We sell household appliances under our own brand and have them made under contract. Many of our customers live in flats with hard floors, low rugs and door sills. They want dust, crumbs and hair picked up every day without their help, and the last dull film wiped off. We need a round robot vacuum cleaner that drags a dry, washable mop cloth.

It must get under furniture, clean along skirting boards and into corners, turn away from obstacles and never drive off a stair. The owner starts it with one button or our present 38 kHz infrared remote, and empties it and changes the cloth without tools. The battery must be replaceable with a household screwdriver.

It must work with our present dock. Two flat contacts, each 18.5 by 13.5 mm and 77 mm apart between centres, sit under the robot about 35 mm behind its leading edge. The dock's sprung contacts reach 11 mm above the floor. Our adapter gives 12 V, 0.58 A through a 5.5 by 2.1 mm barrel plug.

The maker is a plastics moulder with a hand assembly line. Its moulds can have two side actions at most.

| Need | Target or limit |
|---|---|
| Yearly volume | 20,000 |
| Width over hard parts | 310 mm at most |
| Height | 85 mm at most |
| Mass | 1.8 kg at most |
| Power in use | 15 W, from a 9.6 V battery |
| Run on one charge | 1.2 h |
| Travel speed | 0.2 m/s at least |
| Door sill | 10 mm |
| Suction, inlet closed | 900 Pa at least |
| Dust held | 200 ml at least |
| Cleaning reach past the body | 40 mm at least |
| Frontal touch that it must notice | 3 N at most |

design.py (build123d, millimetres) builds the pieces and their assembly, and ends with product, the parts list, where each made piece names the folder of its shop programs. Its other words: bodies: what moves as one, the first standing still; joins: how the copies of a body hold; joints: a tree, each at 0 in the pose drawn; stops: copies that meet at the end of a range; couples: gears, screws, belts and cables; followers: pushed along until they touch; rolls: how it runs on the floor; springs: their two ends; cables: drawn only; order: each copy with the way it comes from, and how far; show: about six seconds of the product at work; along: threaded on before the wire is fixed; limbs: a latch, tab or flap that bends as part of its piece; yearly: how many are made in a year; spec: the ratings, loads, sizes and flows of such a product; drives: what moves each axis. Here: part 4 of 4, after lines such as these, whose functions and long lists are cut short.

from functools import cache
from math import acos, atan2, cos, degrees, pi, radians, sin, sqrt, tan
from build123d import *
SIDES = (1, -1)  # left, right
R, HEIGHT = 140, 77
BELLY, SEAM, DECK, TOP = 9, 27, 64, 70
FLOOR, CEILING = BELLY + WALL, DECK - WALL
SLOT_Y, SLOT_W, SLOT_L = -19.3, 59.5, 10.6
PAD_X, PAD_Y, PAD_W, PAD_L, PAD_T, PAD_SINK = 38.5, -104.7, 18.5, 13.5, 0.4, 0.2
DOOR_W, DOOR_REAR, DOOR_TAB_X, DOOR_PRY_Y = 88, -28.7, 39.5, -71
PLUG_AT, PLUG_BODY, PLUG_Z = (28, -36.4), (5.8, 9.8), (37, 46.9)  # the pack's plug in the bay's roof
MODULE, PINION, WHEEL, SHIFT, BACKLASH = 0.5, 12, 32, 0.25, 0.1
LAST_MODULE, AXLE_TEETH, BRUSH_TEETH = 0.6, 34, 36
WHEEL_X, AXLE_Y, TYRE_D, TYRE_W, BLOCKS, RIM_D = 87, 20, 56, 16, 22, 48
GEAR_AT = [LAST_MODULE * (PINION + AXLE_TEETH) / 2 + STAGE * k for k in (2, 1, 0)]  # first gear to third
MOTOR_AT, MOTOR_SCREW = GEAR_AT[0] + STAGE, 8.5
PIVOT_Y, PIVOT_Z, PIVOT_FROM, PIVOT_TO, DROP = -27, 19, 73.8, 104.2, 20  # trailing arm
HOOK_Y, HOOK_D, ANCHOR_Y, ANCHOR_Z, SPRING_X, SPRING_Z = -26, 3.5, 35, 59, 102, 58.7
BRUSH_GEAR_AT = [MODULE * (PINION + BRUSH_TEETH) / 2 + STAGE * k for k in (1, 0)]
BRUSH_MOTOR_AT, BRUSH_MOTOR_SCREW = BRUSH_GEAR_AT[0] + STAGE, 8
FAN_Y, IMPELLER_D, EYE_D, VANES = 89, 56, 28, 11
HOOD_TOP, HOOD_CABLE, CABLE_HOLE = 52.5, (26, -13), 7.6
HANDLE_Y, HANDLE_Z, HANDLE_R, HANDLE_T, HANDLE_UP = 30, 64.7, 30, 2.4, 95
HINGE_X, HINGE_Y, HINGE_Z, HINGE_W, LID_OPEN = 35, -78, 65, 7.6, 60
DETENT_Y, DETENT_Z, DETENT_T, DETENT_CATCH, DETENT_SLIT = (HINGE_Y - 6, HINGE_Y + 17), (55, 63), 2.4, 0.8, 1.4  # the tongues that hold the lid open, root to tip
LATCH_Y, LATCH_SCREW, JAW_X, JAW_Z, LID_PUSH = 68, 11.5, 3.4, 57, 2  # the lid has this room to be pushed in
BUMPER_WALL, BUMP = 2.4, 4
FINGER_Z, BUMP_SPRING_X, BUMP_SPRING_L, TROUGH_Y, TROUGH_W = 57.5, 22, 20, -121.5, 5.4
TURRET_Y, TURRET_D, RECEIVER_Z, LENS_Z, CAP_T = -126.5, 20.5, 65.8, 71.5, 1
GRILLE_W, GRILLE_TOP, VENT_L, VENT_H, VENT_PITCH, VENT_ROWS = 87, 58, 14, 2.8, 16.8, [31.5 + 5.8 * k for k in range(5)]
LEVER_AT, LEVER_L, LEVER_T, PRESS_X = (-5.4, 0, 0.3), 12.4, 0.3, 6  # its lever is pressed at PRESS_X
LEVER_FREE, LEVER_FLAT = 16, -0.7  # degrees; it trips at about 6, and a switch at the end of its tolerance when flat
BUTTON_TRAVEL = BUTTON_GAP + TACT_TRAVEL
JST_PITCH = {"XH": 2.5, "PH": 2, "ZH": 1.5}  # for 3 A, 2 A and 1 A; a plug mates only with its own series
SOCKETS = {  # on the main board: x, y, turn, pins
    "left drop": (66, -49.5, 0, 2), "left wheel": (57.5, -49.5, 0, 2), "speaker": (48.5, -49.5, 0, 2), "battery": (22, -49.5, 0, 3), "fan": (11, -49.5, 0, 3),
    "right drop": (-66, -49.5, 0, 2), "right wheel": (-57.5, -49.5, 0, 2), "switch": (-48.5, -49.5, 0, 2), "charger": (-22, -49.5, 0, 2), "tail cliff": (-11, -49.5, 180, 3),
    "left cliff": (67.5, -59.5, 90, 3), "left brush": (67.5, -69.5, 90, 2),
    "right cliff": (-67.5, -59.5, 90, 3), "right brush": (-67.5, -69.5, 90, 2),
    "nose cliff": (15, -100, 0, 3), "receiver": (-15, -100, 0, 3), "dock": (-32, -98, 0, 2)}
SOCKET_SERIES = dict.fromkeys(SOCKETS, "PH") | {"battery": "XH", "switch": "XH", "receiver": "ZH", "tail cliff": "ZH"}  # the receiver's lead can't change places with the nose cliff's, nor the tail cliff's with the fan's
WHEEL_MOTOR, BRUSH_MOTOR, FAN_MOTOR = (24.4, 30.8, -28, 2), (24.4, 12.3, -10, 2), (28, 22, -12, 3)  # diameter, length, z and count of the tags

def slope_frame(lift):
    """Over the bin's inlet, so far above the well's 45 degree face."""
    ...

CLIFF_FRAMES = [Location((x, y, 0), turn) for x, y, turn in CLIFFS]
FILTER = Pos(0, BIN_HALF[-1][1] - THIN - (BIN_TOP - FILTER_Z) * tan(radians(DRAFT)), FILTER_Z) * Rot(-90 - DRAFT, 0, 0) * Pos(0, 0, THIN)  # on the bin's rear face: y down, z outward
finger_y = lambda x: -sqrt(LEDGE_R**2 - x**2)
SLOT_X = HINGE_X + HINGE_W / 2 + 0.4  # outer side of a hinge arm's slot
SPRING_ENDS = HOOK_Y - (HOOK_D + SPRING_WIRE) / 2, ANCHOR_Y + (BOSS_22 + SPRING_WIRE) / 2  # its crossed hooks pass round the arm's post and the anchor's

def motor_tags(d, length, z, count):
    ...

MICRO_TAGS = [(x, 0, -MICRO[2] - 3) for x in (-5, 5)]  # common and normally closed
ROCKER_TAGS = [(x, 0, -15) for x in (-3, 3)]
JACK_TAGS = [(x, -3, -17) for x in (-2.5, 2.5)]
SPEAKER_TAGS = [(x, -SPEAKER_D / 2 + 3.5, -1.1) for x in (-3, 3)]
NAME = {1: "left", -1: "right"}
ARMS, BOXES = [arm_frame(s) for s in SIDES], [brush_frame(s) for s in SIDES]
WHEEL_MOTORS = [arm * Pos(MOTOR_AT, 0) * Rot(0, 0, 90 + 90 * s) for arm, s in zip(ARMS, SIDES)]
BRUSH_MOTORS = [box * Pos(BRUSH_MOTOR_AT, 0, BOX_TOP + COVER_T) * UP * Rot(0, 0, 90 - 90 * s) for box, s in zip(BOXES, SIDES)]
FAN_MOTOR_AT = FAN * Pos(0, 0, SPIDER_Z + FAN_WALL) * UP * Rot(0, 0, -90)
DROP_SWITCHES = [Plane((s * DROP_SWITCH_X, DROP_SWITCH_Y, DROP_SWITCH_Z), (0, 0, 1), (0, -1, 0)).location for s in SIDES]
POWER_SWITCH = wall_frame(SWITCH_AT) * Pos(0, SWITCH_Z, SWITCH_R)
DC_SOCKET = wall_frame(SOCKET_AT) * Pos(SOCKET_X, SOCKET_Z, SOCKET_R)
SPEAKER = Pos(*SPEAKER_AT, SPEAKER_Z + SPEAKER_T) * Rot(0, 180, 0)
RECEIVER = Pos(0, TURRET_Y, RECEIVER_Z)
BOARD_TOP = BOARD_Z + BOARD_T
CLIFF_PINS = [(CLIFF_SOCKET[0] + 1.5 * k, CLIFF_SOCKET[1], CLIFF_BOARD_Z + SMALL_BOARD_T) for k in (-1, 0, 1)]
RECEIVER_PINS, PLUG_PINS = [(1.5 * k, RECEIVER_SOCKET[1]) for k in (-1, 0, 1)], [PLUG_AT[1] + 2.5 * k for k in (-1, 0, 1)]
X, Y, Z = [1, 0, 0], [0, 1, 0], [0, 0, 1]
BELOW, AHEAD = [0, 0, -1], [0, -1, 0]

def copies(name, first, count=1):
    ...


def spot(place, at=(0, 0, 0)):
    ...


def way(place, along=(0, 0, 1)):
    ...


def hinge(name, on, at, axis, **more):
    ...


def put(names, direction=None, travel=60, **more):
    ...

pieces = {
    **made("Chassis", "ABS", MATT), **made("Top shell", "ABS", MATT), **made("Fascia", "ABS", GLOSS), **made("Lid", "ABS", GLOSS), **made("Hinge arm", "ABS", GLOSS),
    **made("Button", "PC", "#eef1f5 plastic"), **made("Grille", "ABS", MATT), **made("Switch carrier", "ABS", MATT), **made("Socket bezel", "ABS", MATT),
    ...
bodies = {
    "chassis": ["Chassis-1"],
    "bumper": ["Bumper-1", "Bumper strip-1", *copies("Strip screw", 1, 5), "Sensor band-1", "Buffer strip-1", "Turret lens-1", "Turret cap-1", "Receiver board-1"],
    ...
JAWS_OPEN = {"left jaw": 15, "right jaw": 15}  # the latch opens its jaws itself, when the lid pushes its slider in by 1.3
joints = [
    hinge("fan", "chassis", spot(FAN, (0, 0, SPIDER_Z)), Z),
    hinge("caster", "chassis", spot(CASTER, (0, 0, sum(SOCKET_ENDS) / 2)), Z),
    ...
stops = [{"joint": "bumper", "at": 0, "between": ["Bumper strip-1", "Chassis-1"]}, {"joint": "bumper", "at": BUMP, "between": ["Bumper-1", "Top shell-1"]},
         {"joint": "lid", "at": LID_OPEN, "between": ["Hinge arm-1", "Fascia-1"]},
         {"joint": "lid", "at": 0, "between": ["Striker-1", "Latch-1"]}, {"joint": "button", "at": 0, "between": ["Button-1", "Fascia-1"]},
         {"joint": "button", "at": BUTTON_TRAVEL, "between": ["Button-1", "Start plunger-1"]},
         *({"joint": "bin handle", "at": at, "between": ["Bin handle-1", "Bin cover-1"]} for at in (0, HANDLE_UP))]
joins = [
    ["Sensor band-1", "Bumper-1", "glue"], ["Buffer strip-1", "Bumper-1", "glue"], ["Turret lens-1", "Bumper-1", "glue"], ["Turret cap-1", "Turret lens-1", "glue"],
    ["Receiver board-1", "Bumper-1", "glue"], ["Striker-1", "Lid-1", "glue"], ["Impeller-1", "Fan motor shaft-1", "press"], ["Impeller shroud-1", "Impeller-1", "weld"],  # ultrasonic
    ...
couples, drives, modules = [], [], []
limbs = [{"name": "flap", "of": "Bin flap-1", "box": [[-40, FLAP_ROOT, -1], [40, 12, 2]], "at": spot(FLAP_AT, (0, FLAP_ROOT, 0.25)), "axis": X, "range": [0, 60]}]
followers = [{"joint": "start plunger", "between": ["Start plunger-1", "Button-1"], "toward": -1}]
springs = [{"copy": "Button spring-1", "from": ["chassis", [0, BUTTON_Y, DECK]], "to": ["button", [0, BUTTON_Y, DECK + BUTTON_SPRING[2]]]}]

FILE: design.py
for n, (s, arm, box) in enumerate(zip(SIDES, ARMS, BOXES), 1):
    side, out, inward = NAME[s], [s, 0, 0], [-s, 0, 0]
    one = lambda name, skip=0: f"{name}-{n + skip}"
    some = lambda name, count: copies(name, (n - 1) * count + 1, count)
    case, plate = f"{side.title()} gear case-1", f"{side.title()} wheel plate-1"
    wheel_train = [one("Motor pinion"), *some("Cluster gear", 2), one("Final cluster"), one("Axle gear")]
    brush_train = [one("Motor pinion", 2), *copies("Cluster gear", 3 + 2 * n, 2), one("Brush spindle")]
    wheel_stages = [f"{side} wheel motor", *(f"{side} wheel gear {k}" for k in (1, 2, 3)), f"{side} wheel"]
    brush_stages = [f"{side} brush motor", *(f"{side} brush gear {k}" for k in (1, 2)), f"{side} brush"]

    bodies[f"{side} arm"] = [case, one("Gear cover"), *some("Gear cover screw", 4), one("Wheel motor"), *some("Wheel motor screw", 2), *some("Wheel gear pin", 3), one("Bush"), one("Felt seal")]
    bodies |= {name: [copy] for name, copy in zip(wheel_stages + brush_stages, wheel_train + brush_train)}
    bodies[wheel_stages[0]] += [one("Wheel motor shaft")]
    bodies[wheel_stages[-1]] += [one("Axle"), one("Wheel"), one("Tyre")]
    bodies[brush_stages[0]] += [one("Brush motor shaft")]
    bodies[brush_stages[-1]] += [one("Brush hub"), *some("Tuft", 3), one("Brush screw")]
    bodies |= {f"{side} jaw": [one("Latch jaw")], f"{side} drop lever": [one("Drop lever")]}

    joints += [hinge(f"{side} arm", "chassis", [s * WHEEL_X, PIVOT_Y, PIVOT_Z], [-1, 0, 0], range=[0, DROP], lifted=True)]
    joints += [hinge(name, f"{side} arm", spot(arm, (x, 0, 4)), X) for name, x in zip(wheel_stages, [MOTOR_AT, *GEAR_AT, 0])]
    joints += [hinge(name, "chassis", spot(box, (x, 0, 22)), Z) for name, x in zip(brush_stages, [BRUSH_MOTOR_AT, *BRUSH_GEAR_AT, 0])]
    joints += [hinge(f"{side} jaw", "chassis", [s * JAW_X, LATCH_Y, JAW_Z], [0, s, 0], range=[0, JAWS_OPEN["left jaw"]], holds_by=["Latch-1", one("Latch jaw")]),
               hinge(f"{side} drop lever", "chassis", spot(DROP_SWITCHES[n - 1], LEVER_AT), way(DROP_SWITCHES[n - 1], Y), range=[0, LEVER_FREE - LEVER_FLAT])]
    stops += [{"joint": f"{side} arm", "at": 0, "between": [case, "Chassis-1"]}, {"joint": f"{side} arm", "at": DROP, "between": [case, plate]}]
    for stages, train, last in ((wheel_stages, wheel_train, AXLE_TEETH), (brush_stages, brush_train, BRUSH_TEETH)):
        counts = [WHEEL] * (len(stages) - 2) + [last]
        couples += [{"follows": stages[k], "drive": stages[k + 1], "ratio": -counts[k] / PINION, "between": train[k:k + 2]} for k in reversed(range(len(counts)))]
    x0, x1 = sorted((s * (SLOT_X - DETENT_SLIT + 0.1), s * (SLOT_X + DETENT_T + 0.5)))
    limbs += [{"name": f"{side} detent", "of": "Top shell-1", "box": [[x0, DETENT_Y[0] + 0.1, DETENT_Z[0] - 0.5], [x1, DETENT_Y[1] + 0.5, DETENT_Z[1] + 0.5]],
               "at": [s * (SLOT_X + DETENT_T / 2), DETENT_Y[0] + 0.1, sum(DETENT_Z) / 2], "axis": [0, 0, -s], "range": [0, 3]}]
    followers += [{"joint": f"{side} detent", "between": [f"{side} detent", one("Hinge arm")], "toward": -1},
                  {"joint": f"{side} drop lever", "between": [one("Drop lever"), one("Wheel motor")], "toward": -1}]
    springs += [{"copy": one("Wheel spring"), "from": [f"{side} arm", [s * SPRING_X, SPRING_ENDS[0], SPRING_Z]], "to": ["chassis", [s * SPRING_X, SPRING_ENDS[1], SPRING_Z]]},
                {"copy": one("Bumper spring"), "from": ["bumper", [s * BUMP_SPRING_X, finger_y(BUMP_SPRING_X), FINGER_Z]], "to": ["chassis", [s * BUMP_SPRING_X, finger_y(BUMP_SPRING_X) + BUMP_SPRING_L, FINGER_Z]]}]
    drives += [{"joint": f"{side} wheel", "by": [one("Wheel motor"), one("Wheel motor shaft")], "rated": 0.05, "peak": 0.2, "speed": 470},
               {"joint": f"{side} brush", "by": [one("Brush motor"), one("Brush motor shaft")], "rated": 0.015, "peak": 0.05, "speed": 900}]
    joins += [[one("Handle pin"), "Bin handle-1", "press"], [one("Hinge arm"), "Lid-1", "weld"], [one("Hinge pin"), one("Hinge arm"), "press"], [one("Drop switch"), "Chassis-1", "glue"], [one("Bumper switch"), "Main board-1", "solder"],
              [one("Charging pad"), "Chassis-1", "stake"],  # its tabs are folded over the floor
              [one("Pivot pin"), plate, "press"], [one("Bush"), case, "press"], [one("Bush", 2), one("Brush case"), "press"],
              [wheel_train[0], one("Wheel motor shaft"), "press"], [brush_train[0], one("Brush motor shaft"), "press"], [one("Axle gear"), one("Axle"), "press"],
              [one("Wheel"), one("Axle"), "press"], [one("Tyre"), one("Wheel"), "overmould"], *([c, case, "press"] for c in some("Wheel gear pin", 3)),
              *([c, one("Brush case"), "press"] for c in some("Brush gear pin", 2)), *([one("Brush hub"), t, "overmould"] for t in some("Tuft", 3))]
    modules += [
        {"group": f"{side} axle", "steps": [put(one("Axle")), put(one("Axle gear"), out, 20)]},
        {"group": f"{side} tyre", "steps": [put(one("Wheel")), put(one("Tyre"), inward, 25)]},
        {"group": f"{side} wheel module", "steps": [
            put(case), put(one("Bush"), out, 20), put(some("Wheel gear pin", 3), out, 20), put([one("Wheel motor"), one("Wheel motor shaft")], inward, 20),
            put(some("Wheel motor screw", 2), out, 20), *(put(c, out, 20) for c in wheel_train[:4]), put(f"@{side} axle", out, 35), put(one("Gear cover"), out, 15),
            put(some("Gear cover screw", 4), out, 15), put(one("Felt seal"), inward, 20), put(f"@{side} tyre", inward, 25), put(plate, BELOW, 20), put(one("Pivot pin"), out, 50)]},
        {"group": f"{side} brush motor", "steps": [
            put(one("Brush cover")), put([one("Brush motor"), one("Brush motor shaft")], Z, 15), put(some("Brush motor screw", 2), BELOW, 15), put(brush_train[0], BELOW, 15)]},
        {"group": f"{side} brush drive", "steps": [
            put(one("Brush case")), put(one("Bush", 2), Z, 15), put(some("Brush gear pin", 2), Z, 15), *(put(c, Z, 25) for c in brush_train[:0:-1]),
            put(f"@{side} brush motor", Z, 15), put(some("Brush case screw", 3), Z, 15)]},
        {"group": f"{side} brush", "steps": [put(some("Tuft", 3)), put(one("Brush hub"), Z, 15)]},
        {"group": f"{side} hinge", "steps": [put(one("Hinge arm")), put(one("Hinge pin"), out, 15)]},
    ]
drives += [{"joint": "fan", "by": ["Fan motor-1", "Fan motor shaft-1"], "rated": 0.004, "peak": 0.008, "speed": 84000}]

SLOPE_UP = way(slope_frame(0))
order = modules + [
    {"group": "impeller", "steps": [put("Impeller-1"), put("Impeller shroud-1", Z, 15)]},
    {"group": "fan", "steps": [
        put("Scroll cover-1"), put(copies("Grommet", 1, 3), Z, 10), put(["Fan motor-1", "Fan motor shaft-1"], Z, 25), put(copies("Fan motor screw", 1, 2), BELOW, 15), put("@impeller", BELOW, 20),
        put("Scroll-1", BELOW, 20), put("Fan hood-1", Z, 40), put("Cable grommet-1", Z, 10), put(copies("Fan case screw", 1, 3), Z, 40), put("Fan gasket-1", AHEAD, 15)]},
    {"group": "caster", "steps": [put("Caster roller-1"), put("Caster axle-1", X, 25), put("Caster fork-1", Z, 25)]},
    {"group": "main board", "steps": [put("Main board-1"), put(["Start switch-1", "Start plunger-1"], Z, 10), put(copies("Bumper switch", 1, 2), Z, 10)]},
    {"group": "mop", "steps": [put("Mop cloth-1"), put("Mop binding-1", BELOW, 10)]},
    {"group": "switch", "steps": [put("Switch carrier-1"), put(["Power switch-1", "Rocker-1", "Rocker boot-1"], way(POWER_SWITCH), 25)]},
    {"group": "socket", "steps": [put("Socket bezel-1"), put("DC socket-1", way(DC_SOCKET, (0, 0, -1)), 15)]},
    {"group": "lid", "steps": [put("Lid-1"), put(["@left hinge"], BELOW, 10), put(["@right hinge"], BELOW, 10), put("Striker-1", BELOW, 10)]},
    {"group": "filter", "steps": [put("Filter frame-1"), put("Pleat pack-1", way(FILTER, (0, 0, -1)), 15), put("Mesh-1", way(FILTER, (0, 0, -1)), 10)]},
    {"group": "bin cover", "steps": [put("Bin cover-1"), put("Bin handle-1", Z, 10), put("Handle pin-1", X, 15), put("Handle pin-2", [-1, 0, 0], 15)]},
    {"group": "bin", "steps": [
        put("Bin-1"), put("Bin flap-1", path=[[0, 10, 10], [0, 0, 45]]), put("@filter", way(FILTER, (0, -1, 0)), 45), put("@bin cover", Z, 25)]},
    {"group": "top", "steps": [
        put("Top shell-1"), put("Inlet gasket-1", SLOPE_UP, 20), put(["Latch-1", *copies("Latch jaw", 1, 2)], BELOW, 20), put(copies("Latch screw", 1, 2), Z, 15), put("@bin", Z),
        put("@lid", Z, 30, aside={"Latch jaw-1": [1, 0, 0], "Latch jaw-2": [-1, 0, 0]}), put("Button spring-1", Z, 15), put("Button-1", Z, 25), put("Fascia-1", Z, 20),
        put(copies("Fascia screw", 1, 6), BELOW, 15)]},
    {"group": "bumper", "steps": [
        put("Bumper-1"), put("Sensor band-1", AHEAD, 30), put("Buffer strip-1", AHEAD, 30), put("Receiver board-1", Z, 10), put("Turret lens-1", Z, 10), put("Turret cap-1", Z, 10)]},
    put("Chassis-1"), put(copies("Charging pad", 1, 2), BELOW, 15), put(copies("Cliff window", 1, 4), BELOW, 15), put(copies("Cliff board", 1, 4), Z), put(copies("Cliff screw", 1, 4), Z),
    put("@caster", BELOW, 35), put("Caster stem-1", Z), put("Speaker-1", Z), put("Battery socket-1", BELOW, 45),
    put(["Drop switch-1", "Drop lever-1"], Z), put(["Drop switch-2", "Drop lever-2"], Z),
    put("@left brush drive", Z), put("@right brush drive", Z), put(copies("Brush drive screw", 1, 4), Z),
    put("@fan", Z), put(copies("Fan washer", 1, 3), Z), put(copies("Fan mount screw", 1, 3), Z),
    put("@left wheel module", BELOW), put("@right wheel module", BELOW), put(copies("Plate screw", 1, 6), BELOW, 15),
    put(copies("Wheel spring", 1, 2), Z, 15), put(copies("Anchor washer", 1, 2), Z, 15), put(copies("Anchor screw", 1, 2), Z, 15), put("Riser-1", Z), put("Inlet gasket-2", SLOPE_UP, 20),
    put("@main board", Z, 25), put(copies("Board screw", 1, 4), Z, 25), put("Grille-1", Z, 45), put("@switch", Z), put("@socket", Z, 45),
    put("@top", Z), put(copies("Shell screw", 1, 6), BELOW), put(copies("Bumper spring", 1, 2), AHEAD, 30), put("@bumper", AHEAD, 140), put("Bumper strip-1", BELOW, 25),
    put(copies("Strip screw", 1, 5), BELOW, 25), put("Scraper lip-1", BELOW, 15), put("Scraper holder-1", BELOW, 15), put(copies("Scraper screw", 1, 3) + copies("Scraper end screw", 1, 2), BELOW, 15),
    put("Battery plug-1", BELOW, 45), put("Battery-1", BELOW, 45), put("Battery door-1", path=[[0, -2.8, -0.3], [0, 0, -20]], turn={"at": [0, DOOR_REAR, FLOOR], "axis": X, "angle": 6}), put(copies("Door screw", 1, 2), BELOW, 15),
    put(copies("Felt seal", 3, 2), BELOW, 15), put("@left brush", BELOW, 20), put("@right brush", BELOW, 20), put(copies("Brush screw", 1, 2), BELOW, 15),
    put(copies("Hook tape", 1, 4), BELOW, 15), put("@mop", BELOW, 15),
]


def wire(colour, d, corners, carried):
    """A lead through its corners, bent round each; carried = (body, n) gives the first n corners to a body that moves."""
    p, through = [Vector(c) for c in corners], []
    for k, here in enumerate(p):
        legs = [p[j + 1] - p[j] for j in (k - 1, k) if 0 <= j < len(p) - 1]
        bend = 0 if len(legs) < 2 else min(4.5 * d, *(leg.length * (0.48 if 0 < j < len(p) - 2 else 0.8) for j, leg in zip((k - 1, k), legs)))
        through += [[carried[0] if k < carried[1] else "chassis", [round(v, 2) for v in here + leg.normalized() * bend * side], [round(v, 3) for v in leg.normalized()]]
                    for leg, side in zip(legs, (-1, 1))]
    return {"d": d, "finish": f"{colour} plastic", "through": through}


def loom(socket, d, ends, lead_out, route, side=1, carried=("chassis", 0)):
    """One wire from each terminal in ends, first along lead_out and then side by side along route, down into a socket of the main board."""
    x, y, turn, pins = SOCKETS[socket]
    wires = []
    for k, end in enumerate(ends):
        lane = k - (pins - 1) / 2
        pin = Vector(x, y, BOARD_TOP) + Vector(JST_PITCH[SOCKET_SERIES[socket]] * lane, 0).rotate(Axis.Z, turn)
        points = [Vector(side * p[0], *p[1:]) + Vector(side, 1, 1) * 0.8 * d * lane for p in route]
        colour = "red" if k == 0 else "black" if k == pins - 1 else "yellow"
        wires.append(wire(colour, d, [end, Vector(end) + Vector(lead_out), *points, (pin.X, pin.Y, LOOM_Z + 0.8 * d * lane), pin], carried))
    return wires


# Supply rails
#   VBAT   9.6 V from the pack (10.8 V full), through a 2.5 A fuse and the rocker switch, which is the stop: it cuts every drive
#   VSW    9.6 V behind the rocker, 1.5 A in use and 2.5 A at most: wheel bridges, fan, brush motors
#   VIN    12 V 0.58 A from the barrel socket or the dock pads, through diodes and a switched resistor to the pack
#   +3V3   2 A step-down converter, fed by diodes from VSW and VIN, so that a flat pack is charged, and with the rocker off too. It gives 0.16 A, and 0.57 A
#          while the voice speaks: controller, voice chip, receiver; switched to +IR for the cliff and obstacle sensors and the bumper's slotted switches
# Loads, their drivers or inputs, and the socket that each lead is plugged into
#   wheel motors    one DRV8870 bridge each, limited to 0.275 A   left wheel, right wheel    24 AWG, slack loop for the arm
#   brush motors    one AO3400A with a stall shunt, 0.5 A         left brush, right brush    28 AWG
#   fan             steady VSW, 0.85 A; speed on a timer's pin    fan                        24 AWG, three cores
#   cliff boards    analogue inputs                               left, right, nose, tail cliff    28 AWG, three cores
#   drop switches   input with a pull-up                          left drop, right drop      28 AWG
#   receiver        timer input                                   receiver                   28 AWG, three cores, slack for the bumper
#   speaker         voice chip                                    speaker                    28 AWG
# The bridges' limit holds a jammed wheel to 0.21 N m and its motor to 1.3 W; the controller reads each shunt, and stops a wheel that stays at the limit.
# The drop switches' normally closed contacts are in series: either hanging wheel, or a broken lead, opens the line.
# There are no brakes or encoders: a bridge shorts its motor to stop it.
POWER, SIGNAL, LOOM_Z = 1.3, 0.9, 58  # wires over their insulation; height of the runs over the board
at_tags = lambda place, tags: [spot(place, tag) for tag in tags]
rear_run = lambda z: [(71, 50, z), (71, 19, z), (56.5, 3, z), (56.5, -24, z)]  # between the bin's well and a wheel's
pad_tab = lambda s: (s * PAD_X, PAD_Y + PAD_L / 2 - 1, FLOOR + PAD_T + 0.5)
cables = [
    *(wire(colour, POWER, [(-33, y, z), (-30, y, 32.1), (PLUG_AT[0], y, 32.1), (PLUG_AT[0], y, PLUG_Z[0])], ("chassis", 0))  # the pack's own lead
      for colour, y, z in zip(("red", "yellow", "black"), PLUG_PINS, (31, 29.2, 27.3))),
    *loom("battery", POWER, [(PLUG_AT[0], y, PLUG_Z[1]) for y in PLUG_PINS], (0, 0, LOOM_Z - PLUG_Z[1]), []),
    *loom("switch", POWER, at_tags(POWER_SWITCH, ROCKER_TAGS), way(POWER_SWITCH, (0, 0, -9)), [(71, 72, 33), *rear_run(32), (49, -35, 42), (48.5, -38, LOOM_Z)], -1),
    *loom("charger", POWER, at_tags(DC_SOCKET, JACK_TAGS), way(DC_SOCKET, (0, 0, -8)), [(72, 60, 26), *rear_run(26), (46, -33, 30), (43, -33, 49), (24, -34, 51)], -1),
    *loom("fan", POWER, at_tags(FAN_MOTOR_AT, motor_tags(*FAN_MOTOR)), (7, 0, 0),
          [(HOOD_CABLE[0], FAN_Y + HOOD_CABLE[1], 43.5), (HOOD_CABLE[0], FAN_Y + HOOD_CABLE[1], LOOM_Z + 1.5), (60, 72, 52), (71, 60, 33), *rear_run(32), (45, -32, 36), (42, -31.5, 49), (12, -31.5, 51)]),
    *loom("speaker", SIGNAL, at_tags(SPEAKER, SPEAKER_TAGS), (0, 0, 6), [(78, 60, 30), *rear_run(26), (49, -37, 30), (48.5, -39, LOOM_Z)]),
    *loom("dock", POWER, [pad_tab(1), pad_tab(-1)], (0, 0, 26), [(-33, -116, 38), (-33, -116, LOOM_Z)]),
    *loom("receiver", SIGNAL, at_tags(RECEIVER, RECEIVER_PINS), (0, 0, 55.8 - RECEIVER_Z), [(-6, -113, 55.8), (-6.5, -83, 55.8), (-15, -83, LOOM_Z)], carried=("bumper", 1)),
    *loom("nose cliff", SIGNAL, at_tags(CLIFF_FRAMES[0], CLIFF_PINS), (0, 0, 12), [(13, -117.5, 41), (14, -117, LOOM_Z)]),
    *loom("tail cliff", SIGNAL, at_tags(CLIFF_FRAMES[3], CLIFF_PINS), (0, 0, 14),
          [(-10, 117, 42), (46, 114, 42), (58, 85, 38), *rear_run(29), (46, -29.5, 37), (42, -30, 46), (13, -30.5, 47)], -1),
]
for n, s in enumerate(SIDES):
    side = NAME[s]
    cables += [
        *loom(f"{side} wheel", POWER, at_tags(WHEEL_MOTORS[n], motor_tags(*WHEEL_MOTOR)), (-s * 10.8, -2, -1), [(56.6, -22, 39), (56.6, -36, 39), (57, -38, LOOM_Z)], s, (f"{side} arm", 1)),
        *loom(f"{side} brush", SIGNAL, at_tags(BRUSH_MOTORS[n], motor_tags(*BRUSH_MOTOR))[::s], (s * 3, 4, 0), [(76, -65, 40), (77, -67, LOOM_Z)], s),  # the right one reversed, so that both sweep inward
        *loom(f"{side} cliff", SIGNAL, at_tags(CLIFF_FRAMES[n + 1], CLIFF_PINS), (0, 0, 16), [(80, -59.5, LOOM_Z - 1)], s),
        *loom(f"{side} drop", SIGNAL, at_tags(DROP_SWITCHES[n], MICRO_TAGS), (0, 5, 0), [(62, 9, 22.5), (56.5, 2, 22.5), (56, -43.3, 22.5), (61.5, -43.3, 32), (62, -43.3, LOOM_Z)], s),
    ]

sweep_on = lambda turns: {"left brush": -360 * turns, "right brush": 360 * turns, "fan": 1440 * turns}
product = {
    "name": "Robot vacuum cleaner with mop cloth", "yearly": 20000,
    "pieces": pieces, "bodies": bodies, "joins": joins, "joints": joints, "stops": stops, "couples": couples, "followers": followers, "springs": springs,
    "limbs": limbs, "drives": drives, "cables": cables, "order": order,
    "rolls": {"along": AHEAD, "wheels": [["left wheel", "Tyre-1"], ["right wheel", "Tyre-2"], ["caster roller", "Caster roller-1"]]},
    "show": [{"move": {"button": BUTTON_TRAVEL}, "seconds": 0.2}, {"move": {"button": 0}, "seconds": 0.2},
             {"move": {"roll": 300, **sweep_on(4)}, "seconds": 1.8, "steady": True}, {"move": {"bumper": BUMP}, "seconds": 0.2},
             {"move": {"bumper": 0, "roll": 150, "caster": 180, **sweep_on(6)}, "seconds": 1, "steady": True},
             {"move": JAWS_OPEN, "seconds": 0.2}, {"move": {"lid": LID_OPEN}, "seconds": 1}, {"move": {"bin handle": HANDLE_UP}, "seconds": 0.5}, {"move": {"bin": 45}, "seconds": 1}],
    "spec": {"grams": 1600, "size": [None, None, HEIGHT], "volts": 9.6, "watts": 15, "run_hours": 1.2,
             "flows": [{"of": "air", "in": [0, SLOT_Y, BELLY + 1], "out": [0, R - 1, VENT_ROWS[2]], "open": {"flap": 60}}]},
}
